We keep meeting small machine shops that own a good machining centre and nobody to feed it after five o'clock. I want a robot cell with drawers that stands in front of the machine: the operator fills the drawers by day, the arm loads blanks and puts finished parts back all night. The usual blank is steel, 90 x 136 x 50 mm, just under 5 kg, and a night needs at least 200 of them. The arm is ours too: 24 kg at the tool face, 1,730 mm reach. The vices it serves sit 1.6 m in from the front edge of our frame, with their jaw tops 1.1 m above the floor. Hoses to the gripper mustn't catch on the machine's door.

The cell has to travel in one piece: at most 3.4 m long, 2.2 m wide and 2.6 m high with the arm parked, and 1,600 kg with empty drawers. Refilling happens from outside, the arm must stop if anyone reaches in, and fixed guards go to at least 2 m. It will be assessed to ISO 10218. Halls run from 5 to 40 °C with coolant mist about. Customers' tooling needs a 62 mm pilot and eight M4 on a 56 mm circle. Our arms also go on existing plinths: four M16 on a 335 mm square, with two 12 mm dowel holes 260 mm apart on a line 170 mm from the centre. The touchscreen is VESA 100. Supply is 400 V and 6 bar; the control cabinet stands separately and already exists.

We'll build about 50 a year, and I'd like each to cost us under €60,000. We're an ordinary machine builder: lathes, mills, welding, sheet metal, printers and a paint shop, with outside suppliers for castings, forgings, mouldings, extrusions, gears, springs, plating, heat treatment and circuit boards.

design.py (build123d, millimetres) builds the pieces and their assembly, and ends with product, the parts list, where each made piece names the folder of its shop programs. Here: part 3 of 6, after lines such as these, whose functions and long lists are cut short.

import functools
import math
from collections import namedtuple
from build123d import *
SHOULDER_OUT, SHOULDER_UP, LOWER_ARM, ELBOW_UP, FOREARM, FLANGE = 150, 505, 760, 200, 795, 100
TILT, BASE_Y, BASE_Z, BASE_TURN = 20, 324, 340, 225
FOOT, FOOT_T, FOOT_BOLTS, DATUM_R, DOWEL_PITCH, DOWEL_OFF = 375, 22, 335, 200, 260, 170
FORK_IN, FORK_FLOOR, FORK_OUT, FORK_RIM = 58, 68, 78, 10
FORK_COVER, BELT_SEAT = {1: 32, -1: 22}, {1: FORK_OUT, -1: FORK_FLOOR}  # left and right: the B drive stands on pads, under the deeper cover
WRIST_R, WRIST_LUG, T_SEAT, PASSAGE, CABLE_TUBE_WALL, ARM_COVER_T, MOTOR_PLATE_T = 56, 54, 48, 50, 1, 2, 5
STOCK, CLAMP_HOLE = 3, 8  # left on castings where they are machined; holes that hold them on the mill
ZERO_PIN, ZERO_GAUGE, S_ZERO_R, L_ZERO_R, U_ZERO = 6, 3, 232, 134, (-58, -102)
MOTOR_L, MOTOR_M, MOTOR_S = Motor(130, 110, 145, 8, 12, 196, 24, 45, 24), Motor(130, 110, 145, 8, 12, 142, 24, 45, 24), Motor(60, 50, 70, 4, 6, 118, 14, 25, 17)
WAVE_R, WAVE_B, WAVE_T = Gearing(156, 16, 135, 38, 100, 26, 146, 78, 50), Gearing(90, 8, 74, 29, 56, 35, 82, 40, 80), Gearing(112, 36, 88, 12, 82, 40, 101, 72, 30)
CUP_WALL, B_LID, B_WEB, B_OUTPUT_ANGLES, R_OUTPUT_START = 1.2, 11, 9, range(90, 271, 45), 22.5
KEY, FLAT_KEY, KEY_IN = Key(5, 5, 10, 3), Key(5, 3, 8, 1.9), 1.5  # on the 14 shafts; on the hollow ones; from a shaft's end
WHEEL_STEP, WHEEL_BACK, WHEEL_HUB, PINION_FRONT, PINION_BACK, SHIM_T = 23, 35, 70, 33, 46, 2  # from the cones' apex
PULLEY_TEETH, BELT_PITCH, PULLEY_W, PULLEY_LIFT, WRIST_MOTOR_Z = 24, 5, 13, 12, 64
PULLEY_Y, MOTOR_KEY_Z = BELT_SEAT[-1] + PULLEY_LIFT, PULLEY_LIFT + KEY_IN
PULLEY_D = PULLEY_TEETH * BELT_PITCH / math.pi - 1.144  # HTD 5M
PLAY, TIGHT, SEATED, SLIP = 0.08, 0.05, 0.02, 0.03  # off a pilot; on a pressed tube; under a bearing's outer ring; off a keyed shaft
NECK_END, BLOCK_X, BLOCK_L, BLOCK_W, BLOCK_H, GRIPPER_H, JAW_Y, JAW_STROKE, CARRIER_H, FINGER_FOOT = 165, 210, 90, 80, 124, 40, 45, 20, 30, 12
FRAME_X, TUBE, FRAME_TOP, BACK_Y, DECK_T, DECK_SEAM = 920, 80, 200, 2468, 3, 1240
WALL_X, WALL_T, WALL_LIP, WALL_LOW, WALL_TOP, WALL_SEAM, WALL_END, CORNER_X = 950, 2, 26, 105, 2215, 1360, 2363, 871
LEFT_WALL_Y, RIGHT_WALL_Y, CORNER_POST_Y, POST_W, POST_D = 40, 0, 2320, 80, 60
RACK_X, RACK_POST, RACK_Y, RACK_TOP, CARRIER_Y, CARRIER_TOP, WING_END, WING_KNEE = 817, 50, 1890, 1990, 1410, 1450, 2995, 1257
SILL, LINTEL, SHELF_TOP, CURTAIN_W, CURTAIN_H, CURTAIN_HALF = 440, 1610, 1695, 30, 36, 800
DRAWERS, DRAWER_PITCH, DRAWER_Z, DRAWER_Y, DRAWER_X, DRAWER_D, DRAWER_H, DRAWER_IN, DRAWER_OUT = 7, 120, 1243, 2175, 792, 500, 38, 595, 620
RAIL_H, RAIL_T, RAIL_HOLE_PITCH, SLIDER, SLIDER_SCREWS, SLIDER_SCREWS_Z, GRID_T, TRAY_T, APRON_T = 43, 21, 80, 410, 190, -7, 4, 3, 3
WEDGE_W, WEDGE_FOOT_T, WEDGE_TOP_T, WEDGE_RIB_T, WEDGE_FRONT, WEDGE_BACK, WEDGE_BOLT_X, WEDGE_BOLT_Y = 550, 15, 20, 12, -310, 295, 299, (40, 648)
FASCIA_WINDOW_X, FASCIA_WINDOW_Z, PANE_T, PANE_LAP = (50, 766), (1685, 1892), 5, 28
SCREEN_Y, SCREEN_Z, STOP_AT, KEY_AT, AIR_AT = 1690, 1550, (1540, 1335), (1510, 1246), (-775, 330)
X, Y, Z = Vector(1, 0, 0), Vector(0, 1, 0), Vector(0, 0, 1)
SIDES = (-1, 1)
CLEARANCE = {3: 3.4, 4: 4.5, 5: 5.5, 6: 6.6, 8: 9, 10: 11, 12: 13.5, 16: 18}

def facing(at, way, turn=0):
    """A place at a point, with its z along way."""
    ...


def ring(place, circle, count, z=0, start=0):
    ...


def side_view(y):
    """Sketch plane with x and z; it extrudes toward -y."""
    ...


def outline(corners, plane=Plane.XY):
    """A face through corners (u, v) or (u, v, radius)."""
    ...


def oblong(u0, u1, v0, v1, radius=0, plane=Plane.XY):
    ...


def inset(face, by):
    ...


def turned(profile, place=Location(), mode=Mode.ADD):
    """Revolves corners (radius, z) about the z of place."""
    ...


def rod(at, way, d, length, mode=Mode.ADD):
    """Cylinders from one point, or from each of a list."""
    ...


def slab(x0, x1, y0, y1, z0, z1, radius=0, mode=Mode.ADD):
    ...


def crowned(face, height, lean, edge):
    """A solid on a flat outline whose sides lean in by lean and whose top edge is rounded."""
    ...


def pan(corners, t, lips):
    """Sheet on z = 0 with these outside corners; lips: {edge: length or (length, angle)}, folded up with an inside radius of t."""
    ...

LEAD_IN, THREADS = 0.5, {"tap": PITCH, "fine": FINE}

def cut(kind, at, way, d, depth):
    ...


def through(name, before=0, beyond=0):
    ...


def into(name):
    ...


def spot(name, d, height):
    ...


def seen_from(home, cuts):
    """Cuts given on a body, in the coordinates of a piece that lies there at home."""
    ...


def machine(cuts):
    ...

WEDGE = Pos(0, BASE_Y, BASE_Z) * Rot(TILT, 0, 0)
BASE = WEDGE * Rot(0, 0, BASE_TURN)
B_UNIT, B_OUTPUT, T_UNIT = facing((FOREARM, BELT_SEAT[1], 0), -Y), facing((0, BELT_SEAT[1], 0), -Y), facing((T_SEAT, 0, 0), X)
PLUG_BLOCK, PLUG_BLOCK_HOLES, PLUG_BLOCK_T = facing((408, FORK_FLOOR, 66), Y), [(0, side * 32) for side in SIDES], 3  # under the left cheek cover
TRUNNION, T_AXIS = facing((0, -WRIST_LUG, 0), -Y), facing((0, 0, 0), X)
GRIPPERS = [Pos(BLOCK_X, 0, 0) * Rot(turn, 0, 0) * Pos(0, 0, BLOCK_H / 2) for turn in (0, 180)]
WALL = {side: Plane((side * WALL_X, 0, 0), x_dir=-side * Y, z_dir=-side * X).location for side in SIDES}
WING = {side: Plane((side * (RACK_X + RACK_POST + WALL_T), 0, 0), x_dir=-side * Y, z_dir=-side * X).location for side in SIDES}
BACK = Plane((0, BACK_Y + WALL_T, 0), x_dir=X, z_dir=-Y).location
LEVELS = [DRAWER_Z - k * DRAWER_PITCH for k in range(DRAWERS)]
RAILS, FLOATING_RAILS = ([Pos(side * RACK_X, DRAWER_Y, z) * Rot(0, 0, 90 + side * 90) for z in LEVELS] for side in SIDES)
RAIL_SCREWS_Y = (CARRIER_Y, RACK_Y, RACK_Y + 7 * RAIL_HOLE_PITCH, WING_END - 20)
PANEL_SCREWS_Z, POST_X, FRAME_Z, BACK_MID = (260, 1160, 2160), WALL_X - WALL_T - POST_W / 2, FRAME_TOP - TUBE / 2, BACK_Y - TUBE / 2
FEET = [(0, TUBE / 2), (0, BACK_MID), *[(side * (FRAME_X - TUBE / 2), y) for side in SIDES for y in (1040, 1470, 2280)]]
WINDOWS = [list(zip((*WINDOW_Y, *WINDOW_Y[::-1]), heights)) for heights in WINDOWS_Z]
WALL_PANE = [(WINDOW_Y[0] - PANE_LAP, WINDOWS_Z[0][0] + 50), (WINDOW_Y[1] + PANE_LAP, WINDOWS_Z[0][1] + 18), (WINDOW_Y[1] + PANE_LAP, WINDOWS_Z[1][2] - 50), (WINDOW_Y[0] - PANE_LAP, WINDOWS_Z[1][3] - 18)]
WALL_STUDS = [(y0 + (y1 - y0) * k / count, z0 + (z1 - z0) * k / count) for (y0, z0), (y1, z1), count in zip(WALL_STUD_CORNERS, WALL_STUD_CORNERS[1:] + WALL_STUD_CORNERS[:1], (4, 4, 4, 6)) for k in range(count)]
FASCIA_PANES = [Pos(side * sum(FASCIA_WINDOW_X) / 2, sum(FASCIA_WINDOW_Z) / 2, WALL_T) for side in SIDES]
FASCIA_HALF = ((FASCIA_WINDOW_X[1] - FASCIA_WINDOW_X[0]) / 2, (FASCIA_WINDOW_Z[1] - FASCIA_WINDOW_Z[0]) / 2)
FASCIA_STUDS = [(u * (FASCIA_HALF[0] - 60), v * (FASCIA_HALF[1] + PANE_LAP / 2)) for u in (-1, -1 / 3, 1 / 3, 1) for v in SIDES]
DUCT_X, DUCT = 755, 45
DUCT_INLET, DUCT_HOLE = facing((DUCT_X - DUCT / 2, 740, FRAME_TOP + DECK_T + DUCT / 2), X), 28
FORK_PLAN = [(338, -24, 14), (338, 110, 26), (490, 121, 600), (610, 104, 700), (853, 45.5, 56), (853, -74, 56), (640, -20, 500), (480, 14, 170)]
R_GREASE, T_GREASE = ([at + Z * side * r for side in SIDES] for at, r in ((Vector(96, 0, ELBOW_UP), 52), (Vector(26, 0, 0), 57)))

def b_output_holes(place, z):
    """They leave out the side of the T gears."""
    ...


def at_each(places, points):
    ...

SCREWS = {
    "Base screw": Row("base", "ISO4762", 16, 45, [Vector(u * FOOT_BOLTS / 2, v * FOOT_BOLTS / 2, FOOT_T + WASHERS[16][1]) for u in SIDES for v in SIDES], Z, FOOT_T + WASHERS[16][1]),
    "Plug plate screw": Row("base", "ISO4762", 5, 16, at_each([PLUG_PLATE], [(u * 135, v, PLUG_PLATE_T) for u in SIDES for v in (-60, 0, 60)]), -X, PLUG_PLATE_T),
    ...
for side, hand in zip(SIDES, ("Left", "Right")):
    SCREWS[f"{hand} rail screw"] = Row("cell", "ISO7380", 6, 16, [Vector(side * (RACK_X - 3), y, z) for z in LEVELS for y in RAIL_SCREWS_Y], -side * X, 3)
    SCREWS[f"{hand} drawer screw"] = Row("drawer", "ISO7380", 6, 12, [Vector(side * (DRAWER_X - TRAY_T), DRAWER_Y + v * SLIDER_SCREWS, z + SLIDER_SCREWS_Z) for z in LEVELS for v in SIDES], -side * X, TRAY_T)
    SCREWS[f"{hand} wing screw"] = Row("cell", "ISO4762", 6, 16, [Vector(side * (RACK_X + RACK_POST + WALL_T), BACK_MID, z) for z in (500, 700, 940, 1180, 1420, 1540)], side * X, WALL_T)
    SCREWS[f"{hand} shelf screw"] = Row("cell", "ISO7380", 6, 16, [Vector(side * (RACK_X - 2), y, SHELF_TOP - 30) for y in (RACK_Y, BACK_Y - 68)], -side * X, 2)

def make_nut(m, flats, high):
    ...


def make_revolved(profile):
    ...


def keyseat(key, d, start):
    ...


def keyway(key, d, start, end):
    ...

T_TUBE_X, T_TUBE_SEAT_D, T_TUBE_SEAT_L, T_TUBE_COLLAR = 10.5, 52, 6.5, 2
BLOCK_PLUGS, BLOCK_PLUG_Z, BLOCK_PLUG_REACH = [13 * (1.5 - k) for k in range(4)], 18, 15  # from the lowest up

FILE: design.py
def make_plug_block():
    """Four keyed plug pairs in a holder; they part along x."""
    with BuildPart() as p:
        slab(-8, 8, -36, 36, 0, PLUG_BLOCK_T, 3)
        slab(-8, 8, -27, 27, 0, BLOCK_PLUG_Z + 8, 2)
        rod([(-BLOCK_PLUG_REACH, v, BLOCK_PLUG_Z) for v in BLOCK_PLUGS], X, 12, 2 * BLOCK_PLUG_REACH)
        machine(seen_from(PLUG_BLOCK, [through("Plug block screw")]))
    return p.part


def cheek_cuts(side):
    name = "Left cheek screw" if side > 0 else "Right cheek screw"
    return [cut("face", (600, side * FORK_OUT, 26), -side * Y, (540, 220), STOCK), spot(name, 10, FORK_COVER[side]), into(name)._replace(kind="drill", way=-side * Y, d=CLEARANCE[4], depth=10)]


def cheek_cover_form(side, drawn_on=None):
    """Its outside, and the opening of its hollow."""
    rim = outline(FORK_PLAN, side_view(2 - FORK_OUT))
    return [mirror(shape, Plane.XZ) if (drawn_on or side) > 0 else shape for shape in (crowned(rim, FORK_COVER[side] + 2, 6, 8), inset(rim, FORK_RIM + 1))]


@functools.cache
def cast_cheek_cover(side):
    outside, opening = cheek_cover_form(side, -1)
    with BuildPart() as p:
        add(outside)
        add(crowned(opening, FORK_COVER[side] - 3, 3, 2), mode=Mode.SUBTRACT)
        if side > 0:
            mirror(about=Plane.XZ, mode=Mode.REPLACE)
    return p.part


def make_cheek_cover(side):
    with BuildPart() as p:
        add(cast_cheek_cover(side))
        machine(cheek_cuts(side))
    return p.part


MOTOR_PLATE_CUTS = [cut("tap", ring(Location(), MOTOR_S.circle, 4, MOTOR_PLATE_T, 45), Z, 4, 7)]


def make_motor_plate():  # slotted to tension the belt
    with BuildPart() as p:
        with BuildSketch():
            RectangleRounded(102, 70, 8)
            Circle(MOTOR_S.pilot / 2 + 0.1, mode=Mode.SUBTRACT)
            with GridLocations(80, 40, 2, 2):
                SlotOverall(7, CLEARANCE[4] + 0.5, mode=Mode.SUBTRACT)
        extrude(amount=MOTOR_PLATE_T)
        machine(MOTOR_PLATE_CUTS)
    return p.part


PULLEY = [(MOTOR_S.shaft / 2, 0), (21, 0), (21, 1.5), (PULLEY_D / 2, 1.5), (PULLEY_D / 2, PULLEY_W), (MOTOR_S.shaft / 2 + 0.5, PULLEY_W), (MOTOR_S.shaft / 2, PULLEY_W - 0.5)]
# HTD 5M groove: a round root, flanks that open 6 degrees a side, and rounded tips.
GROOVE_DEPTH, GROOVE_ROOT, GROOVE_FLARE, GROOVE_TIP, GROOVE_FLOOR = 2.2, 1.6, 6, 0.48, 2
PULLEY_SCREW = facing((MOTOR_S.shaft / 2 - KEY.seat + KEY.h + 6, 0, 7), X)  # it bears on the key
PULLEY_CUTS = [cut("tap", (PULLEY_D / 2, 0, PULLEY_SCREW.position.Z), X, 4, 12)]


def pulley_section():
    centre, flank = Vector(PULLEY_D / 2 - GROOVE_DEPTH + GROOVE_ROOT, 0), Vector(2, 0).rotate(Axis.Z, GROOVE_FLARE)
    foot = centre + Vector(0, GROOVE_ROOT).rotate(Axis.Z, GROOVE_FLARE)
    with BuildSketch(mode=Mode.PRIVATE) as groove:
        with BuildLine():
            ThreePointArc(foot, centre - X * GROOVE_ROOT, (foot.X, -foot.Y))
            Polyline(foot, foot + flank, ((foot + flank).X, -(foot + flank).Y), (foot.X, -foot.Y))
        make_face()
    with BuildSketch(mode=Mode.PRIVATE) as s:
        Circle(PULLEY_D / 2)
        with PolarLocations(0, PULLEY_TEETH):
            add(groove.sketch, mode=Mode.SUBTRACT)
        fillet([v for v in s.vertices() if math.hypot(v.X, v.Y) > PULLEY_D / 2 - 0.01], GROOVE_TIP)
    return s.face()


def make_pulley():
    teeth = pulley_section()
    with BuildPart() as p:
        turned(PULLEY)
        with BuildSketch(Plane.XY.offset(GROOVE_FLOOR)):
            Circle(PULLEY_D)
            add(teeth, mode=Mode.SUBTRACT)
        extrude(amount=PULLEY_W, mode=Mode.SUBTRACT)
        keyway(KEY, MOTOR_S.shaft, 0, PULLEY_W)
        machine(PULLEY_CUTS)
    return p.part


# ================================================================ wrist: the origin at the wrist's centre, x along T
# The left lug is screwed to the B reducer's output from inside the slot. The key comes through the right lug, whose holes are then plugged
B_FLOOR, B_LUG, SLOT_END, SLOT_HALF = BELT_SEAT[1] - WAVE_B.output_h, 46.5, 11, 26.5
B_RELIEF = cut("face", (SLOT_END - 2, B_FLOOR - B_WEB - 10, 0), -X, (20, 110), 60)
B_KEY_HOLES, CUP_PLUG_H = cut("ream", [Vector(p.X, -SLOT_HALF - 3, p.Z) for p in SCREWS["B output screw"].points], -Y, 8, 4), 2.5
T_CHAMBER = T_SEAT - WAVE_T.pilot_h - 1

WRIST_CUTS = [
    cut("seat", (T_SEAT, 0, 0), X, 120, STOCK), cut("bore", (T_SEAT, 0, 0), X, WAVE_T.pilot, WAVE_T.pilot_h + 1),
    cut("bore", (T_CHAMBER, 0, 0), X, 80, T_CHAMBER - T_TUBE_X - T_TUBE_SEAT_L), cut("bore", (T_TUBE_X + T_TUBE_SEAT_L, 0, 0), X, T_TUBE_SEAT_D, 7),
    cut("seat", (0, B_LUG + 0.5, 0), Y, WAVE_B.pilot + 2, 10), cut("bore", (0, B_LUG, 0), Y, WAVE_B.output, B_LUG - B_FLOOR),
    cut("bore", (0, -WRIST_R, 0), -Y, 70, WRIST_R - WRIST_LUG), cut("bore", (0, -WRIST_LUG, 0), -Y, MOTOR_S.pilot, WRIST_LUG - SLOT_HALF - 3),
    into("T case screw"), cut("drill", b_output_holes(B_OUTPUT, WAVE_B.output_h), Y, CLEARANCE[8], B_WEB), B_KEY_HOLES, into("Trunnion screw"), *[into(name)._replace(depth=20) for name in ("T grease plug", "T vent plug")],
    cut("ream", (0, 40, 40), Z, ZERO_GAUGE, 6), cut("ream", (T_SEAT - 6, 0, WRIST_R - 1), Z, ZERO_GAUGE, 5),
]


@functools.cache
def cast_wrist_body():
    with BuildPart() as p:
        turned([(0, -WRIST_R), (40, -WRIST_R, 2), (40, B_LUG, 2), (0, B_LUG)], facing((0, 0, 0), Y))
        turned([(0, 4), (39, 4), (WRIST_R - 1, 32, 10), (WRIST_R - 1, T_SEAT + 2), (0, T_SEAT + 2)], T_AXIS)
        fillet(p.edges(Select.NEW), 4)
        rod(T_GREASE[0], Z, 16, (T_GREASE[1] - T_GREASE[0]).Z)
        slab(-60, SLOT_END, -SLOT_HALF, SLOT_HALF, -60, 60, 4, Mode.SUBTRACT)
        slab(-60, SLOT_END - 2 - STOCK, 0, B_FLOOR - B_WEB - STOCK, -60, 60, 4, Mode.SUBTRACT)
        turned([(0, 10), (23, 10), (23, 20), (37, 20, 3), (37, T_CHAMBER + STOCK), (41, T_CHAMBER + STOCK, 2), (41, T_SEAT + 2), (0, T_SEAT + 2)], T_AXIS, Mode.SUBTRACT)
        rod((0, -33, 0), -Y, 44, 30, Mode.SUBTRACT)
        rod((0, B_LUG, 0), Y, WAVE_B.pilot - 4, 12, Mode.SUBTRACT)
    return p.part


def make_wrist_body():
    with BuildPart() as p:
        add(cast_wrist_body())
        machine([*WRIST_CUTS, B_RELIEF])
    return p.part


def make_cup_plug():
    r = B_KEY_HOLES.d / 2
    return make_revolved([(0, -CUP_PLUG_H), (r - 0.4, -CUP_PLUG_H), (r + 0.02, -CUP_PLUG_H + 0.8), (r + 0.02, 0), (r - 0.8, 0), (r - 0.8, 0.8 - CUP_PLUG_H), (0, 0.8 - CUP_PLUG_H)])


CROSS_SEAT = (24 - SEATED / 2) / 2
TRUNNION_PROFILE = [(CROSS_SEAT, -6), (24.5, -6), (25 - PLAY / 2, -5.5), (25 - PLAY / 2, 0), (34.46, 0), (34.96, 0.5), (34.96, 6), (35.008, 7), (35.008, 17), (37.5, 17), (37.5, 21), (CROSS_SEAT, 21), (CROSS_SEAT, 16), (10.5, 16), (10.5, -1), (CROSS_SEAT, -1)]
TRUNNION_CUTS = seen_from(TRUNNION, [through("Trunnion screw")])
CROSS_JOURNAL = PINION_BACK + SHIM_T + 0.5  # the shim bears on the bearing's inner ring
CROSS_SHAFT = [(r, y - PINION_FRONT) for r, y in ((0, PINION_FRONT), (6.5, PINION_FRONT), (7, PINION_FRONT + 0.5), (7, CROSS_JOURNAL), (7.506, CROSS_JOURNAL), (7.506, 75), (8.8, 75), (8.8, PULLEY_Y),
                                                  (6.99, PULLEY_Y), (6.99, PULLEY_Y + PULLEY_W - 0.5), (6.5, PULLEY_Y + PULLEY_W), (0, PULLEY_Y + PULLEY_W))]
CROSS_SHAFT_KEYS = (KEY_IN, PULLEY_Y + KEY_IN - PINION_FRONT)


def make_trunnion():
    with BuildPart() as p:
        turned(TRUNNION_PROFILE)
        machine(TRUNNION_CUTS)
    return p.part


def make_cross_shaft():
    with BuildPart() as p:
        turned(CROSS_SHAFT)
        for start in CROSS_SHAFT_KEYS:
            keyseat(KEY, MOTOR_S.shaft, start)
    return p.part


T_FLOOR = T_SEAT + WAVE_T.output_h
TOOL_FLANGE = [(PASSAGE / 2, T_FLOOR), (WAVE_T.output / 2, T_FLOOR), (WAVE_T.output / 2, T_FLOOR - 3), (45, T_FLOOR - 3), (45, T_FLOOR + 1), (50, T_FLOOR + 1), (50, FLANGE - 5), (49, FLANGE - 4), (31 - PLAY / 2, FLANGE - 4), (31 - PLAY / 2, FLANGE - 0.5), (30.5, FLANGE), (PASSAGE / 2, FLANGE)]
FLANGE_PIN = (FLANGE, 0, 28)
TOOL_FLANGE_CUTS = seen_from(T_AXIS, [spot("Flange screw", 8, 6), through("Flange screw"), into("Neck screw"), cut("ream", FLANGE_PIN, X, 4, 6), cut("ream", (T_FLOOR + 4, 0, 50), Z, ZERO_GAUGE, 5)])
# Two dowels locate each joint of the gripper
DOWEL_D, DOWEL_L, JAW_DOWEL_D, JAW_DOWEL_L, JAW_DOWELS_Y = 5, 12, 4, 40, (-6, 6)
NECK_DOWELS, GRIPPER_DOWELS = ring(T_AXIS, 78, 2, NECK_END, 90), [(u * 25, 0, 0) for u in SIDES]
JAW_DOWEL_OUT = (JAW_DOWEL_L - CARRIER_H) / 2
GRIPPER_NECK = [(31, FLANGE - 3), (45, FLANGE - 3), (45, NECK_END - 1), (44, NECK_END), (33, NECK_END), (33, FLANGE + 10), (22, FLANGE + 10), (22, FLANGE), (31, FLANGE)]
GRIPPER_NECK_CUTS = seen_from(T_AXIS, [through("Neck screw"), into("Block screw"), cut("ream", FLANGE_PIN, -X, 4, 6), cut("ream", NECK_DOWELS, X, DOWEL_D, DOWEL_L / 2 + 1)])


def make_tool_flange():
    with BuildPart() as p:
        turned(TOOL_FLANGE)
        machine(TOOL_FLANGE_CUTS)
    return p.part


def make_gripper_neck():
    with BuildPart() as p:
        turned(GRIPPER_NECK)
        machine(GRIPPER_NECK_CUTS)
    return p.part


# ================================================================ double gripper
PIN_AT, PIN_SPIGOT = facing((BLOCK_X, -BLOCK_W / 2, 0), -Y), 10
PIN_FLOOR = PIN_AT.position + Y * PIN_SPIGOT
PIN_TAPS = [cut("tap", PIN_FLOOR, -Y, 8, 15)]
BLOCK_CUTS = [spot("Block screw", 11, BLOCK_L - 28), through("Block screw"), cut("drill", (NECK_END + BLOCK_L, 0, 0), X, 24, BLOCK_L), into("Upper gripper screw"), into("Lower gripper screw"), cut("seat", PIN_FLOOR, -Y, 10, PIN_SPIGOT), *PIN_TAPS,
              cut("ream", NECK_DOWELS, -X, DOWEL_D, DOWEL_L / 2), *[cut("ream", at_each([at], GRIPPER_DOWELS), Plane(at).z_dir, DOWEL_D, DOWEL_L / 2) for at in GRIPPERS]]
# The pin's shank sits in the block, so that a knock doesn't bend the thread.
DRAWER_PIN = [(0, -23), (3.4, -23), (4, -22.4), (4, -PIN_SPIGOT), (4.98, -PIN_SPIGOT), (4.98, 0), (5, 3), (5, 122), (3.5, 124), (0, 124)]
PIN_GROOVES = [(6.2, -PIN_SPIGOT - 3, -PIN_SPIGOT), (7, 112, 117)]  # the thread's relief; the neck that hooks a drawer
PIN_CUTS = [cut("drill", (5, 0, 90), X, 3, 12)]  # for a tommy bar


def make_gripper_block():
    with BuildPart() as p:
        slab(NECK_END, NECK_END + BLOCK_L, -BLOCK_W / 2, BLOCK_W / 2, -BLOCK_H / 2, BLOCK_H / 2)
        machine(BLOCK_CUTS)
    return p.part


def make_drawer_pin():
    with BuildPart() as p:
        turned(DRAWER_PIN)
        machine([cut("spigot", (0, 0, start), Z, (d, 12), end - start) for d, start, end in PIN_GROOVES] + PIN_CUTS)
    return p.part


def make_gripper_body():
    with BuildPart() as p:
        slab(-33, 33, -84, 84, 0, GRIPPER_H, 4)
        for side in SIDES:
            near, far = sorted((side * (JAW_Y - 24), side * 84))
            slab(-14.05, 14.05, near, far, GRIPPER_H - 20.05, GRIPPER_H - 7.95, mode=Mode.SUBTRACT)
            slab(-9.05, 9.05, near, far, GRIPPER_H - 8, GRIPPER_H, mode=Mode.SUBTRACT)
        slab(-8.05, 8.05, -JAW_Y - 10 - JAW_STROKE, JAW_Y + 10 + JAW_STROKE, GRIPPER_H - 28.05, GRIPPER_H - 20, mode=Mode.SUBTRACT)
        rod(GRIPPER_DOWELS, Z, DOWEL_D + SEATED, DOWEL_L / 2 + 1, Mode.SUBTRACT)
        machine(seen_from(GRIPPERS[0], [spot("Upper gripper screw", 11, 7), through("Upper gripper screw")]))
    return p.part


JAW_TAPS = [cut("tap", [(0, v, 0) for v in (-16, 16)], Z, 5, 10)]
CARRIER_T, FINGER_T = 30, 15
CARRIER_SIDE_SCREWS = [facing((side * CARRIER_T / 2, 27, 12), side * X) for side in SIDES]
CARRIER_CUTS = [cut("seat", [(0, v, 12) for v in (-16, 16)], Z, 10, CARRIER_H - 12), cut("drill", [(0, v, 12) for v in (-16, 16)], Z, CLEARANCE[5], 12), cut("tap", [(0, v, CARRIER_H) for v in (32, 48)], Z, 6, 10),
                cut("ream", [(0, v, CARRIER_H) for v in JAW_DOWELS_Y], Z, JAW_DOWEL_D, CARRIER_H + 1), *[cut("tap", at.position, Plane(at).z_dir, 5, 10) for at in CARRIER_SIDE_SCREWS]]
CARRIER_PLAN = [(-30, 0), (50, 0), (58, 8, 7), (84, 8), (84, CARRIER_H - 4), (60, CARRIER_H - 4, 7), (56, CARRIER_H), (-30, CARRIER_H)]
# Closed as drawn, the fingers are 62 apart; open, 102: they take the 90 side of a blank.
FINGER_FACE, FINGER_TIP = -14, 74
# Crossed 90 degree grooves leave 3 x 6 hardened points, proud of the face. Each bears 30 N on 0.01 mm2 and bites: at a friction of 0.3 the two jaws hold 320 N
SERRATION_PITCH, SERRATION_LAND, SERRATION_ROWS, FINGER_RELIEF = 5, 0.1, 6, 3
SERRATION_DEPTH = (SERRATION_PITCH - SERRATION_LAND) / 2
SERRATIONS_Z = [FINGER_TIP - SERRATION_PITCH * k for k in range(SERRATION_ROWS + 1)]
SERRATIONS_X = [SERRATION_PITCH * k - FINGER_T / 2 for k in range(FINGER_T // SERRATION_PITCH + 1)]
FINGER_PLAN = [(FINGER_FACE + FINGER_RELIEF, 0), (56, 0), (56, FINGER_FOOT), (8, FINGER_FOOT, 5), (8, FINGER_TIP - 8), (2, FINGER_TIP), (FINGER_FACE, FINGER_TIP), (FINGER_FACE, SERRATIONS_Z[-1]),
               (FINGER_FACE + FINGER_RELIEF, SERRATIONS_Z[-1] - FINGER_RELIEF)]
FINGER_CUTS = [cut("drill", [(0, v, FINGER_FOOT) for v in (32, 48)], Z, CLEARANCE[6], FINGER_FOOT), cut("ream", [(0, v, 0) for v in JAW_DOWELS_Y], -Z, JAW_DOWEL_D, JAW_DOWEL_OUT + 1)]


def make_base_jaw():
    with BuildPart() as p:
        slab(-14, 14, -24, 24, -21, -9)
        slab(-9, 9, -24, 24, -9, 0)
        slab(0.2, 8, -70, 10, -29, -21.4)  # rack
        slab(0.2, 8, -20, 10, -23, -20)
        rod([(0, v, 0) for v in JAW_DOWELS_Y], -Z, JAW_DOWEL_D + SEATED, JAW_DOWEL_OUT + 1, Mode.SUBTRACT)
        machine(JAW_TAPS)
    return p.part


def make_finger_carrier():
    with BuildPart() as p:
        extrude(outline(CARRIER_PLAN, Plane.YZ), CARRIER_T / 2, both=True)
        machine(CARRIER_CUTS)
    return p.part


def make_finger():
    with BuildPart() as p:
        extrude(outline(FINGER_PLAN, Plane.YZ), FINGER_T / 2, both=True)
        vee = [(FINGER_FACE, -SERRATION_DEPTH), (FINGER_FACE + SERRATION_DEPTH, 0), (FINGER_FACE, SERRATION_DEPTH)]
        extrude([outline([(y, z + off) for y, off in vee], Plane.YZ) for z in SERRATIONS_Z], FINGER_T, both=True, mode=Mode.SUBTRACT)
        extrude([outline([(x + off, y) for y, off in vee]) for x in SERRATIONS_X], FINGER_TIP, mode=Mode.SUBTRACT)
        machine(FINGER_CUTS)
    return p.part


# ================================================================ frame: box tubes (w, h, wall, length, places), each along its own z
def both(x, y, z, way=Z):
    """Left and right; upright tubes turn half round, so that their holes face alike."""
    return [facing((side * x, y, z), way, 180 * (side > 0 and way == Z)) for side in SIDES]


SIDE_X, INNER, RACK_MID, POST_H, LEG_Z = FRAME_X - TUBE / 2, FRAME_X - TUBE, RACK_X + RACK_POST / 2, WALL_TOP - 4 - FRAME_TOP, FRAME_TOP - TUBE
SKID_T, FOOT_H, FOOT_NUT_T = 8, 36, 16
RIB_SLOPE = Vector(0, WING_END - BACK_Y, WING_KNEE - LINTEL).normalized()
TUBES = {
    "Front rail": (TUBE, TUBE, 4, 2 * FRAME_X, [facing((-FRAME_X, TUBE / 2, FRAME_Z), X)]),
    "Side rail": (TUBE, TUBE, 4, BACK_Y - 2 * TUBE, both(SIDE_X, TUBE, FRAME_Z, Y)),
    "Back rail": (TUBE, TUBE, 4, 2 * (RACK_X + RACK_POST), [facing((-RACK_X - RACK_POST, BACK_MID, FRAME_Z), X)]),
    "Wedge member": (TUBE, TUBE, 4, 2 * INNER, [facing((-INNER, WEDGE_BOLT_Y[1], FRAME_Z), X)]),
    "Seam member": (TUBE, TUBE, 4, 2 * INNER, [facing((-INNER, DECK_SEAM, FRAME_Z), X)]),
    "Rack member": (TUBE, TUBE, 4, 2 * INNER, [facing((-INNER, RACK_Y, FRAME_Z), X)]),
    "Wedge bearer": (TUBE, TUBE, 4, WEDGE_BOLT_Y[1] - 1.5 * TUBE, both(WEDGE_BOLT_X, TUBE, FRAME_Z, Y)),
    # The bearers leave the decks spans of 190 at most
    "Deck bearer": (40, 60, 3, 2 * INNER, [facing((-INNER, y, FRAME_TOP - 30), X) for y in (850, 1040, 1450, 1640)]),
    "Side bearer": (40, 60, 3, INNER - WEDGE_BOLT_X - TUBE / 2, [facing((side * INNER, y, FRAME_TOP - 30), -side * X) for side in SIDES for y in (240, 420)]),
    "Skid leg": (TUBE, TUBE, 4, LEG_Z - SKID_T, [at for y in (TUBE / 2, 660) for at in both(SIDE_X, y, SKID_T)]),
    "Foot leg": (TUBE, TUBE, 4, LEG_Z - FOOT_H - FOOT_NUT_T, [facing((*at, FOOT_H + FOOT_NUT_T), Z) for at in FEET]),
    "Column post": (POST_W, POST_D, 3, POST_H, both(POST_X, LEFT_WALL_Y + 32, FRAME_TOP)[:1]),
    "Wall post": (POST_W, POST_D, 3, POST_H, both(POST_X, CORNER_POST_Y, FRAME_TOP) + both(POST_X, RIGHT_WALL_Y + 32, FRAME_TOP)[1:]),
    "Seam post": (POST_W, POST_D, 3, POST_H, both(POST_X, WALL_SEAM, FRAME_TOP)),
    "Carrier post": (RACK_POST, RACK_POST, 3, CARRIER_TOP - FRAME_TOP, both(RACK_MID, CARRIER_Y, FRAME_TOP)),
    "Rack post": (RACK_POST, TUBE, 3, RACK_TOP - FRAME_TOP, both(RACK_MID, RACK_Y, FRAME_TOP)),
    "Left back post": (RACK_POST, TUBE, 3, POST_H, both(RACK_MID, BACK_MID, FRAME_TOP)[:1]),
    "Right back post": (RACK_POST, TUBE, 3, POST_H, both(RACK_MID, BACK_MID, FRAME_TOP)[1:]),
    "Curtain beam": (45, 45, 3, 2 * RACK_X, [facing((-RACK_X, BACK_Y - 22.5, SILL - 22.5), X), facing((RACK_X, BACK_Y - 22.5, LINTEL + 22.5), -X)]),
    "Rack beam": (RACK_POST, 70, 3, 2 * RACK_X, [facing((-RACK_X, y, z), X) for y, z in ((BACK_MID, 2050), (RACK_Y, 328))]),
    "Wing upright": (RACK_POST, 30, 3, WING_KNEE - SILL - 12, both(RACK_MID, RAIL_SCREWS_Y[3], SILL + 6)),
    "Wing rib": (20, 40, 2, 520, [facing((side * (RACK_X + RACK_POST - 10), BACK_Y + 35, z), RIB_SLOPE) for side in SIDES for z in (1470, 1130, 790)]),
    "Floor duct": (DUCT, DUCT, 3, 1000, [facing((DUCT_X, 10, FRAME_TOP + DECK_T + DUCT / 2), Y)]),
}
# Tube walls hold no thread: the M6 screws go into rivet nuts, the wedge's into solid bosses welded through the tubes
# The rivet nuts' holes and the switches' threads are drilled after welding, from one levelled jig a side with the wing bolted on, so that the rails' holes line up.
RIVET_NUT_D, RIVET_NUT_L, RIVET_NUT_MOUTH, BOSS_D = 9, 13, 5, 32
BOSS_CUTS = [cut("tap", (0, 0, TUBE), Z, 16, 30)]


def tube_at(point):
    """The tube, and which copy of it, that a point lies in."""
    for name, (w, h, _, length, places) in TUBES.items():
        for k, place in enumerate(places):
            p = Plane(place).to_local_coords(point)
            if abs(p.X) < w / 2 and abs(p.Y) < h / 2 and 0 < p.Z < length:
                return name, k


@functools.cache
def rivet_nuts(wall):
    """(place, tube, copy) of those in walls of this thickness."""
    mouths = [(p - row.way * row.grip, row.way) for row in SCREWS.values() if row.body == "cell" and row.m == 6 for p in row.points]
    return [(facing(at, way), *host) for at, way in mouths for host in [tube_at(at - way)] if TUBES[host[0]][2] == wall]


def tube_cuts(name):
    """The holes of the loose tube, and those for its rivet nuts."""
    wall, places = TUBES[name][2], TUBES[name][4]
    nuts = [cut("bore", at.position, Plane(at).z_dir, RIVET_NUT_D, wall + 3) for at, *host in rivet_nuts(wall) if host == [name, 0]]
    bosses = [cut("drill", (p.X, p.Y, FRAME_TOP), Z, BOSS_D + 0.2, TUBE) for p in SCREWS["Wedge screw"].points if tube_at(Vector(p.X, p.Y, FRAME_Z))[0] == name]
    duct = [through("Duct screw", DUCT - wall)._replace(d=12, depth=wall), through("Duct screw"), cut("drill", DUCT_INLET.position, -X, DUCT_HOLE, wall + 9)] * (name == "Floor duct")
    return seen_from(places[0], bosses + duct), seen_from(places[0], nuts)


@functools.cache
def make_rivet_nut(wall):
    """M6 with a flush head, as set."""
    r = RIVET_NUT_D / 2
    with BuildPart() as p:
        turned([(3.4, 0), (r + LEAD_IN, 0), (r, -LEAD_IN), (r, -wall), (r + 1.4, -wall), (r + 1.4, -wall - 1.5), (r, -wall - 2), (r, -RIVET_NUT_L), (3, -RIVET_NUT_L), (3, -RIVET_NUT_MOUTH), (3.4, -RIVET_NUT_MOUTH)])
    return p.part


def make_wedge_boss():
    with BuildPart() as p:
        rod((0, 0, 0), Z, BOSS_D, TUBE)
        machine(BOSS_CUTS)
    return p.part


def make_earth_lug():
    with BuildPart() as p:
        slab(-6, 22, -6, 6, 0, 1, 5)
        rod((0, 0, 0), Z, CLEARANCE[6], 1, Mode.SUBTRACT)
    return p.part


def make_tube(name):
    w, h, wall, length, _ = TUBES[name]
    with BuildPart() as p:
        with BuildSketch():
            RectangleRounded(w, h, 1.5 * wall)
            RectangleRounded(w - 2 * wall, h - 2 * wall, 0.5 * wall, mode=Mode.SUBTRACT)
        extrude(amount=length)
        for holes in tube_cuts(name):
            machine(holes)
    return p.part


NUT_CUTS = [cut("tap", (0, 0, FOOT_NUT_T), Z, 16, FOOT_NUT_T + 4)]
SIDE_PLATE_T, SIDE_PLATE_X = 4, RACK_X + 20
CAM_Y, CAM_Z = -60, 11  # on each left slider, above the rails' screws; one switch sees it at home and one drawn in
HOME_SWITCH_Y, WORK_SWITCH_Y = DRAWER_Y + CAM_Y, DRAWER_Y + CAM_Y - DRAWER_IN
SIDE_PLATE_CUTS, CARRIER_PLATE_CUTS = ([cut("fine", [(y, z + CAM_Z, SIDE_PLATE_T) for z in LEVELS], Z, 8, SIDE_PLATE_T + 3)] for y in (HOME_SWITCH_Y, WORK_SWITCH_Y))
PAD_T, GUSSET_Y, GUSSET_L = 15, RIGHT_WALL_Y + 32, 60


def make_skid():
    with BuildPart() as p:
        slab(-46, 46, -8, 708, 0, SKID_T, 8)
        rod([(0, y, 0) for y in (130, 570)], Z, 14, SKID_T, Mode.SUBTRACT)  # floor anchors
    return p.part


def make_nut_plate():
    with BuildPart() as p:
        slab(-TUBE / 2, TUBE / 2, -TUBE / 2, TUBE / 2, 0, FOOT_NUT_T, 6)
        machine(NUT_CUTS)
    return p.part


def make_levelling_foot():
    with BuildPart() as p:
        turned([(0, 0), (45, 0), (45, 10), (38, 18), (12, 20), (8, 20), (8, 90), (0, 90)])
        add(Pos(0, 0, 19) * make_nut(16, 24, 7))
    return p.part


def make_lashing_tab():
    with BuildPart() as p:
        extrude(outline([(-16, 0), (-16, -95, 14), (16, -95, 14), (16, 0)]), SKID_T)
        rod((0, -78, 0), Z, 12, SKID_T, Mode.SUBTRACT)
    return p.part


def make_side_plate():
    with BuildPart() as p:
        slab(RACK_Y + TUBE / 2, BACK_Y - TUBE, 360, RACK_TOP, 0, SIDE_PLATE_T)
        rod([(BACK_Y - TUBE - 50, z, 0) for z in (1780, 1840, 1900)], Z, 18, SIDE_PLATE_T, Mode.SUBTRACT)
        machine(SIDE_PLATE_CUTS)
    return p.part


FILLER_X, FILLER_NOTCH = (DRAWER_X + 5, RACK_X + RACK_POST / 2), RAIL_H + 8


def make_post_filler():
    """Comb on a back post; it shuts the strip between the rails, where no beam of the curtain can pass."""
    with BuildPart() as p:
        with BuildSketch():
            add(oblong(*FILLER_X, SILL + CURTAIN_H + 2, LINTEL - CURTAIN_H - 2, 2))
            with Locations(*[(FILLER_X[0], z) for z in LEVELS]):
                RectangleRounded(2 * (RACK_X + 2 - FILLER_X[0]), FILLER_NOTCH, 2, mode=Mode.SUBTRACT)
        extrude(amount=WALL_T)
    return p.part


def make_post_gusset():
    with BuildPart() as p:
        extrude(outline([(0, 0), (130, 0), (130, 15), (15, 110), (0, 110)]), SKID_T)
    return p.part


def make_wall_gusset():
    with BuildPart() as p:
        extrude(outline([(0, 0), (0, 100), (-10, 100), (-GUSSET_L, 40), (-GUSSET_L, 0)]), SKID_T)
    return p.part


def make_carrier_plate():
    with BuildPart() as p:
        slab(CARRIER_Y + RACK_POST / 2, WORK_SWITCH_Y + 25, SILL, CARRIER_TOP, 0, SIDE_PLATE_T)
        machine(CARRIER_PLATE_CUTS)
    return p.part


def make_frame_pad():
    with BuildPart() as p:
        slab(-55, 55, -TUBE / 2, TUBE / 2, 0, PAD_T, 6)
    return p.part


def make_apron():
    with BuildPart() as p:
        slab(-RACK_X, RACK_X, 363, 498, 0, APRON_T)
    return p.part


DECKS = {"Front deck": (850, 52, DECK_SEAM - 3), "Back deck": (RACK_X - 3, DECK_SEAM + 3, RACK_Y)}  # half the width, from, to
DECK_NOTCH, CABLE_HOLE, CABLE_HOLE_D, TREAD, TREAD_PITCH = (WEDGE_BOLT_X + 44, WEDGE_BOLT_Y[1] + 28), (510, 530), 140, (34, 6, 1.5), 56
DECK = Pos(0, 0, FRAME_TOP)


def deck_holes(name):
    _, y0, y1 = DECKS[name]
    return [(p.X, p.Y) for row in ("Deck screw", "Duct screw") for p in SCREWS[row].points if y0 < p.Y < y1]


def treads(name):
    """(x, y, angle) of each lozenge; they keep clear of edges, holes and the duct."""
    half, y0, y1 = DECKS[name]
    columns, rows, room = int((half - 24) // TREAD_PITCH), int((y1 - y0 - 74) // TREAD_PITCH), 26
    grid = [(i * TREAD_PITCH, y0 + 50 + j * TREAD_PITCH, 45 if (i + j) % 2 else 135) for j in range(rows + 1) for i in range(-columns, columns + 1)]
    return [(x, y, a) for x, y, a in grid if all(math.dist((x, y), at) > room + 4 for at in deck_holes(name)) and math.dist((x, y), CABLE_HOLE) > CABLE_HOLE_D / 2 + room
            and (abs(x) > DECK_NOTCH[0] + room or y > DECK_NOTCH[1] + room) and (abs(x - DUCT_X) > DUCT / 2 + 16 or y > 1030)]


def make_deck(name):  # the tread is embossed, not rolled
    half, y0, y1 = DECKS[name]
    length, width, high = TREAD
    lozenge = Rot(90, 0, 0) * Wedge(length + 2 * high, high, width + 2 * high, high, high, length + high, width + high, align=(Align.CENTER, Align.MIN, Align.CENTER)).solid()
    places = [Pos(x, y, 0) * Rot(0, 0, angle) for x, y, angle in treads(name)]
    with BuildPart() as p:
        with BuildSketch():
            add(oblong(-half, half, y0, y1))
            add(oblong(-DECK_NOTCH[0], DECK_NOTCH[0], 0, DECK_NOTCH[1]), mode=Mode.SUBTRACT)
            with Locations(CABLE_HOLE):
                Circle(CABLE_HOLE_D / 2, mode=Mode.SUBTRACT)
            with Locations(*deck_holes(name)):
                Circle(CLEARANCE[6] / 2, mode=Mode.SUBTRACT)
        extrude(amount=DECK_T)
        add([Pos(0, 0, DECK_T) * at * lozenge for at in places], clean=False)
        add([at * lozenge for at in places], clean=False, mode=Mode.SUBTRACT)
    return p.part


# ================================================================ wedge
WEDGE_TOP = WEDGE * Pos(0, 0, -WEDGE_TOP_T)
WEDGE_FLOOR = FRAME_TOP + WEDGE_FOOT_T
# A round dowel locates the arm and a diamond pin clocks it, in the base's two 12 H7 holes. The pin is pressed in with its lands square to the line between them
BASE_PIN_D, BASE_PIN_L, BASE_PIN_IN = 12, 30, 18
DIAMOND_D, DIAMOND_LAND, DIAMOND_W, DIAMOND_NOSE, DIAMOND_SHANK = 11.92, 2.5, 9, 1, 8
BASE_PINS = [BASE * Pos(side * DOWEL_PITCH / 2, -DOWEL_OFF, -BASE_PIN_IN) for side in SIDES]
SPARE_HOLES = ((202, 158), (115, 190))  # for other bases, round the arm's foot
WEDGE_TOP_CUTS = seen_from(BASE.inverse() * WEDGE_TOP, [into("Base screw")._replace(depth=WEDGE_TOP_T + 5), *[cut("ream", (side * DOWEL_PITCH / 2, -DOWEL_OFF, 0), Z, d, WEDGE_TOP_T) for side, d in zip(SIDES, (BASE_PIN_D, DIAMOND_SHANK))],
                                                          cut("drill", [(u * x, v * y, 0) for x, y in SPARE_HOLES for u in SIDES for v in SIDES], Z, 12, WEDGE_TOP_T)])
RIB_FROM, RIB_TO = ((WEDGE_TOP * Pos(0, v, 0)).position for v in (WEDGE_FRONT + 45, WEDGE_BACK - 8))


def make_wedge_foot():
    with BuildPart() as p:
        slab(-WEDGE_BOLT_X - 41, WEDGE_BOLT_X + 41, 4, WEDGE_BOLT_Y[1] + 25, 0, WEDGE_FOOT_T, 6)
        slab(-200, 200, 180, 520, 0, WEDGE_FOOT_T, 40, Mode.SUBTRACT)
        rod([(side * 200, 30, 0) for side in SIDES], Z, 16, WEDGE_FOOT_T, Mode.SUBTRACT)
        machine(seen_from(DECK, [through("Wedge screw")]))
    return p.part


def make_wedge_top():
    half = WEDGE_W / 2
    with BuildPart() as p:
        extrude(outline([(-150, WEDGE_FRONT), (150, WEDGE_FRONT), (170, WEDGE_FRONT + 30, 10), (half, WEDGE_FRONT + 30), (half, WEDGE_BACK), (-half, WEDGE_BACK), (-half, WEDGE_FRONT + 30), (-170, WEDGE_FRONT + 30, 10)]), WEDGE_TOP_T)
        machine(WEDGE_TOP_CUTS)
    return p.part


def make_diamond_pin():
    """A press shank, and a head that seats on the wedge and is relieved to two lands along y."""
    shank, head = (DIAMOND_SHANK + SEATED) / 2, DIAMOND_D / 2
    land = (DIAMOND_LAND / 2, math.sqrt(head**2 - (DIAMOND_LAND / 2) ** 2))
    with BuildPart() as p:
        turned([(0, 0), (shank - LEAD_IN, 0), (shank, 2), (shank, BASE_PIN_IN), (head, BASE_PIN_IN), (head, BASE_PIN_L - 2), (head - DIAMOND_NOSE, BASE_PIN_L), (0, BASE_PIN_L)])
        with BuildSketch(Plane.XY.offset(BASE_PIN_IN)):
            with PolarLocations(0, 2):
                Polygon((DIAMOND_W / 2, 0), (land[0], -land[1]), (BASE_PIN_D, -land[1]), (BASE_PIN_D, land[1]), land, align=None)
        extrude(amount=BASE_PIN_L - BASE_PIN_IN, mode=Mode.SUBTRACT)
    return p.part


def make_wedge_side():
    with BuildPart() as p:
        extrude(outline([(RIB_FROM.Y, WEDGE_FLOOR), (RIB_TO.Y, WEDGE_FLOOR), (RIB_TO.Y, RIB_TO.Z), (RIB_FROM.Y, RIB_FROM.Z)]), WEDGE_RIB_T)
    return p.part


def make_wedge_back():
    with BuildPart() as p:
        slab(WEDGE_RIB_T - WEDGE_W / 2, WEDGE_W / 2 - WEDGE_RIB_T, WEDGE_FLOOR, RIB_TO.Z - WEDGE_RIB_T * math.tan(math.radians(TILT)), 0, WEDGE_RIB_T)
    return p.part


# ================================================================ guarding: each panel lies on its outer face, lips up
def wall_pan(side, y0, y1, z0, z1, front=None, back=None):
    lips = {0: WALL_LIP, 1: back, 2: WALL_LIP, 3: front}
    pan([(-side * y, z) for y, z in ((y0, z0), (y1, z0), (y1, z1), (y0, z1))], WALL_T, {k: v for k, v in lips.items() if v})


def stud_cuts(points):
    return [cut("ream", [(*at, WALL_T) for at in points], Z, 5, WALL_T)]


CORNER = (math.hypot(WALL_X - CORNER_X, BACK_Y - WALL_END), math.degrees(math.atan2(WALL_X - CORNER_X, BACK_Y - WALL_END)))
WINDOW_WALL_CUTS = stud_cuts(WALL_STUDS)
FENCE_HOLES_Z = range(510, 2111, 200)  # by the plain wall's front post, for a fence to the machine
FASCIA_CUTS = stud_cuts([(p.X, p.Y) for p in at_each(FASCIA_PANES, FASCIA_STUDS)])


def make_window_wall():
    with BuildPart() as p:
        wall_pan(-1, LEFT_WALL_Y, WALL_SEAM - 1, WALL_LOW, WALL_TOP, WALL_LIP)
        for window in WINDOWS:
            extrude(outline([(*corner, 6) for corner in window]), WALL_T, mode=Mode.SUBTRACT)
        machine(seen_from(WALL[-1], [through("Window wall screw")]) + WINDOW_WALL_CUTS)
    return p.part


def make_plain_wall():
    with BuildPart() as p:
        wall_pan(1, RIGHT_WALL_Y, WALL_SEAM - 1, WALL_LOW, WALL_TOP, WALL_LIP)
        machine(seen_from(WALL[1], [through("Plain wall screw"), cut("drill", [(WALL_X, RIGHT_WALL_Y + 80, z) for z in FENCE_HOLES_Z], X, CLEARANCE[6], WALL_T)]))
    return p.part

def make_corner_wall(side):
    with BuildPart() as p:
        wall_pan(side, WALL_SEAM + 1, WALL_END, WALL_LOW, WALL_TOP, back=CORNER)
        machine(seen_from(WALL[side], [through(name) for name in (("Left wall screw", "Screen screw") if side < 0 else ("Right wall screw",))]))
        if side < 0:
            rod([(*at, 0) for at in (STOP_AT, KEY_AT, (SCREEN_Y, SCREEN_Z))], Z, 22.4, WALL_T, Mode.SUBTRACT)
    return p.part


def make_upper_fascia():
    with BuildPart() as p:
        pan([(-RACK_X - RACK_POST, LINTEL - 3), (RACK_X + RACK_POST, LINTEL - 3), (RACK_X + RACK_POST, WALL_TOP), (-RACK_X - RACK_POST, WALL_TOP)], WALL_T, {2: WALL_LIP})
        with BuildSketch(), Locations(*[(at.position.X, at.position.Y) for at in FASCIA_PANES]):
            RectangleRounded(2 * FASCIA_HALF[0], 2 * FASCIA_HALF[1], 12)
        extrude(amount=WALL_T, mode=Mode.SUBTRACT)
        machine(seen_from(BACK, [through("Upper fascia screw")]) + FASCIA_CUTS)
    return p.part


def make_lower_fascia():
    with BuildPart() as p:
        slab(-RACK_X - RACK_POST, RACK_X + RACK_POST, WALL_LOW, SILL - 1, 0, WALL_T, 2)
        machine(seen_from(BACK, [through("Lower fascia screw"), through("Air unit screw")]))
        rod((AIR_AT[0], AIR_AT[1] - 30, 0), Z, 14, WALL_T, Mode.SUBTRACT)
    return p.part


PANE_HOLE = 7  # on M5 studs: the panes grow 0.8 each way in 20 K


def make_wall_pane():
    with BuildPart() as p:
        extrude(outline([(*corner, 8) for corner in WALL_PANE]), PANE_T)
        rod([(*at, 0) for at in WALL_STUDS], Z, PANE_HOLE, PANE_T, Mode.SUBTRACT)
    return p.part


def make_fascia_pane():
    with BuildPart() as p:
        slab(-FASCIA_HALF[0] - 20, FASCIA_HALF[0] + 20, -FASCIA_HALF[1] - PANE_LAP, FASCIA_HALF[1] + PANE_LAP, 0, PANE_T, 8)
        rod([(*at, 0) for at in FASCIA_STUDS], Z, PANE_HOLE, PANE_T, Mode.SUBTRACT)
    return p.part


def make_wing(side):
    root, tab = BACK_Y + 4, BACK_Y - TUBE + 4
    corners = [(root, SILL), (WING_END, SILL), (WING_END, WING_KNEE), (root, LINTEL - 6), (root, LINTEL - 45), (tab, LINTEL - 45), (tab, SILL + 35), (root, SILL + 35)]
    with BuildPart() as p:
        pan([(-side * y, z) for y, z in corners], WALL_T, {0: WALL_LIP, 1: WALL_LIP, 2: WALL_LIP})
        machine(seen_from(WING[side], [through("Left wing screw" if side < 0 else "Right wing screw")]))
    return p.part


SHELF = Pos(0, 0, SHELF_TOP) * Rot(0, 180, 0)


def make_shelf():
    with BuildPart() as p:
        pan([(-RACK_X, RACK_Y - TUBE / 2), (RACK_X, RACK_Y - TUBE / 2), (RACK_X, BACK_Y - 48), (-RACK_X, BACK_Y - 48)], WALL_T, {k: 50 for k in range(4)})
        machine(seen_from(SHELF, [through("Left shelf screw"), through("Right shelf screw")]))
    return p.part


# ================================================================ drawers
# The left rails guide the drawers. The right ones are plain channels in which the rollers float 3 each way, to take up the welded frame's width
# A full drawer at 0.5 m/s brings 24 J. Two dampers of 16 J take it at either end, with 1.5 kN a rail; then the sliders meet the rails' steel stops
RAIL_STOP, INNER_STOP, RAIL_AXIS, MAGNET_D, MAGNET_H, MAGNET_STUD, MAGNET_Z, MAGNET_GAP = 10, 15, 12, 16, 5, 7, -7, 0.2
DAMPER_M, DAMPER_L, DAMPER_STROKE, DAMPER_AT, SWITCH_HOLE = 12, 62, 10, (15, 4), 12
RAIL_ENDS = (-DRAWER_IN - SLIDER / 2 - INNER_STOP, DRAWER_OUT + SLIDER / 2 + RAIL_STOP)
MAGNET_Y = RAIL_ENDS[0] + INNER_STOP - MAGNET_H - MAGNET_GAP
RAIL_HOLES = [y - DRAWER_Y for y in (*range(CARRIER_Y, RAIL_SCREWS_Y[3], RAIL_HOLE_PITCH), RAIL_SCREWS_Y[3])]
MAGNETS = [facing((side * (RACK_X - RAIL_AXIS), DRAWER_Y + MAGNET_Y, z + MAGNET_Z), Y) for side in SIDES for z in LEVELS]
SLIDER_ENDS = [facing((DAMPER_AT[0], v * SLIDER / 2, DAMPER_AT[1]), v * Y) for v in SIDES]
DAMPERS = [rail * end for rails in zip(RAILS, FLOATING_RAILS) for rail in rails for end in SLIDER_ENDS]
SLIDER_TAPS = [cut("tap", [(RACK_X - DRAWER_X, v * SLIDER_SCREWS, SLIDER_SCREWS_Z) for v in SIDES], X, 6, 11), *[cut("fine", at.position, Plane(at).z_dir, DAMPER_M, DAMPER_L + 2) for at in SLIDER_ENDS]]
STIFFENER_W, STIFFENER_T, STIFFENER_Y = 140, 2, 100
TRAYS = [Pos(0, DRAWER_Y, z + DRAWER_H / 2) * Rot(0, 180, 0) for z in LEVELS]
CLINCH_SHANK = 6.4
TRAY_CUTS = seen_from(TRAYS[0], [cut("ream", [p - Z * GRID_T for p in SCREWS["Grid screw"].points[:2]], Z, CLINCH_SHANK, TRAY_T)])
GRID_POCKET, GRID_PITCH, GRID_COUNT = (92, 138), (122, 160), (11, 3)  # over the outer pockets the open gripper and its pin clear the rails by 22


def rail_taps(side):
    return [cut("tap", (RAIL_AXIS, -side * MAGNET_Y, MAGNET_Z), -side * Y, 4, MAGNET_STUD + 1)]


def make_rail(side):
    """Roller rail with an end stop at each end; x = 0 on its back, y = 0 at the drawer's home."""
    start, end = sorted(-side * y for y in RAIL_ENDS)
    run = sorted(-side * y for y in (RAIL_ENDS[0] + INNER_STOP, RAIL_ENDS[1] - RAIL_STOP))
    with BuildPart() as p:
        extrude(oblong(0, RAIL_T, -RAIL_H / 2, RAIL_H / 2, 3, side_view(end)), end - start)
        slab(3, RAIL_T - 3 * (side < 0), *run, 3 - RAIL_H / 2, RAIL_H / 2 - 3, mode=Mode.SUBTRACT)
        rod([(0, -side * y, 0) for y in RAIL_HOLES], X, CLEARANCE[6], 3, Mode.SUBTRACT)
        if side < 0:
            slab(3, RAIL_T, *run, -13, 13, mode=Mode.SUBTRACT)
            rod([(0, y - DRAWER_Y, CAM_Z) for y in (HOME_SWITCH_Y, WORK_SWITCH_Y)], X, SWITCH_HOLE, 3, Mode.SUBTRACT)
        machine([rail_taps(side)[0]._replace(kind="seat", d=MAGNET_D + 0.5, depth=MAGNET_H + MAGNET_GAP), *rail_taps(side)])
    return p.part


def make_slider(side):
    with BuildPart() as p:
        slab(10, RACK_X - DRAWER_X, -SLIDER / 2, SLIDER / 2, -12, 12)
        rod([(9.5, v * y, 0) for y in (78, 118) for v in SIDES], X, RAIL_H - 6.1, RAIL_T - 12.55)  # rollers
        for v in SIDES:
            slab(7, RAIL_T - 3.5, *sorted((v * SLIDER / 2, v * (SLIDER / 2 - DAMPER_L - 6))), -17, 12)  # end blocks
        if side < 0:
            slab(4.5, 11, CAM_Y - 8, CAM_Y + 8, CAM_Z - 4, CAM_Z + 4)
        machine(SLIDER_TAPS)
    return p.part


def make_drawer_magnet():
    """Sunk in the inner stop, against which it holds the slider while the arm works in the drawer."""
    return make_revolved([(0, -MAGNET_STUD), (2, -MAGNET_STUD), (2, 0), (MAGNET_D / 2, 0), (MAGNET_D / 2, MAGNET_H), (0, MAGNET_H)])


def make_damper():
    """Hydraulic damper with a return spring, screwed in flush by two pin holes; z = 0 on its face."""
    r, floor = DAMPER_M / 2, -8 - DAMPER_STROKE
    with BuildPart() as p:
        turned([(0, -DAMPER_L), (r, -DAMPER_L), (r, 0), (2.05, 0), (2.05, -4), (4.05, -4), (4.05, floor), (0, floor)])
        rod(ring(Location(), 8, 2), -Z, 2, 2.5, Mode.SUBTRACT)
    return p.part


def make_damper_plunger():
    return make_revolved([(0, -8), (4, -8), (4, -4), (2, -4), (2, DAMPER_STROKE), (0, DAMPER_STROKE)])


def make_tray_stiffener():
    """Channel, welded under the tray into a closed section; with two of them a full drawer sags 0.7."""
    half = DRAWER_X - 2 * TRAY_T
    with BuildPart() as p:
        pan([(-half, -STIFFENER_W / 2), (half, -STIFFENER_W / 2), (half, STIFFENER_W / 2), (-half, STIFFENER_W / 2)], STIFFENER_T, {k: DRAWER_H - TRAY_T for k in (0, 2)})
    return p.part


def make_clinch_nut():
    return make_revolved([(2.5, -0.9), (CLINCH_SHANK / 2, -0.9), (CLINCH_SHANK / 2, 0), (4.35, 0), (4.35, 2), (2.5, 2)])


def make_drawer_tray():
    with BuildPart() as p:
        pan([(-DRAWER_X, -DRAWER_D / 2), (DRAWER_X, -DRAWER_D / 2), (DRAWER_X, DRAWER_D / 2), (-DRAWER_X, DRAWER_D / 2)], TRAY_T, {k: DRAWER_H for k in range(4)})
        machine(TRAY_CUTS + seen_from(TRAYS[0], [c._replace(points=c.points[:2]) for c in map(through, ("Left drawer screw", "Right drawer screw"))]))
        with BuildSketch(side_view(TRAY_T - DRAWER_D / 2)):  # keyholes for the gripper's pin
            with Locations(*[(x, 21) for x in (-525, 0, 525)]):
                Circle(6)
                with Locations((0, 5)):
                    SlotOverall(13, 7.4, rotation=90)
        extrude(amount=TRAY_T, mode=Mode.SUBTRACT)
    return p.part


def make_grid_plate():
    with BuildPart() as p:
        with BuildSketch():
            RectangleRounded(2 * DRAWER_X - 14, DRAWER_D - 8, 6)
            with GridLocations(*GRID_PITCH, *GRID_COUNT):
                Rectangle(*GRID_POCKET, mode=Mode.SUBTRACT)
            with GridLocations(2 * DRAWER_X - 60, 0, 2, 1):
                Circle(CLEARANCE[5] / 2, mode=Mode.SUBTRACT)
        extrude(amount=GRID_T)
    return p.part


# ================================================================ safety and control units
SCREEN = facing((-WALL_X, SCREEN_Y, SCREEN_Z), -X)
AIR_UNIT = facing((AIR_AT[0], BACK_Y + WALL_T, AIR_AT[1]), Y)
SCREEN_TAPS, AIR_TAPS = seen_from(SCREEN, [into("Screen screw")]), seen_from(AIR_UNIT, [into("Air unit screw")])
COLUMN = Pos(-895, LEFT_WALL_Y + WALL_T, 0)


def make_curtain_column():
    with BuildPart() as p:
        slab(-28, 28, -60, 0, 400, 2262, 4)
        slab(-24, 24, -56, -4, 404, 2258, 2, Mode.SUBTRACT)
        for at in SCREWS["Column screw"].points:
            rod((0, 0, at.Z), -Y, 14, 60)
        for face in (side_view(-56), Plane.YZ.offset(24).shift_origin((24, -30, 0))):  # adjusting slots
            with BuildSketch(face), Locations(*[(u * 14, at.Z) for u in SIDES for at in SCREWS["Column screw"].points]):
                SlotOverall(22, 7, rotation=90)
            extrude(amount=4, mode=Mode.SUBTRACT)
        machine(seen_from(COLUMN, [through("Column screw")]))
    return p.part
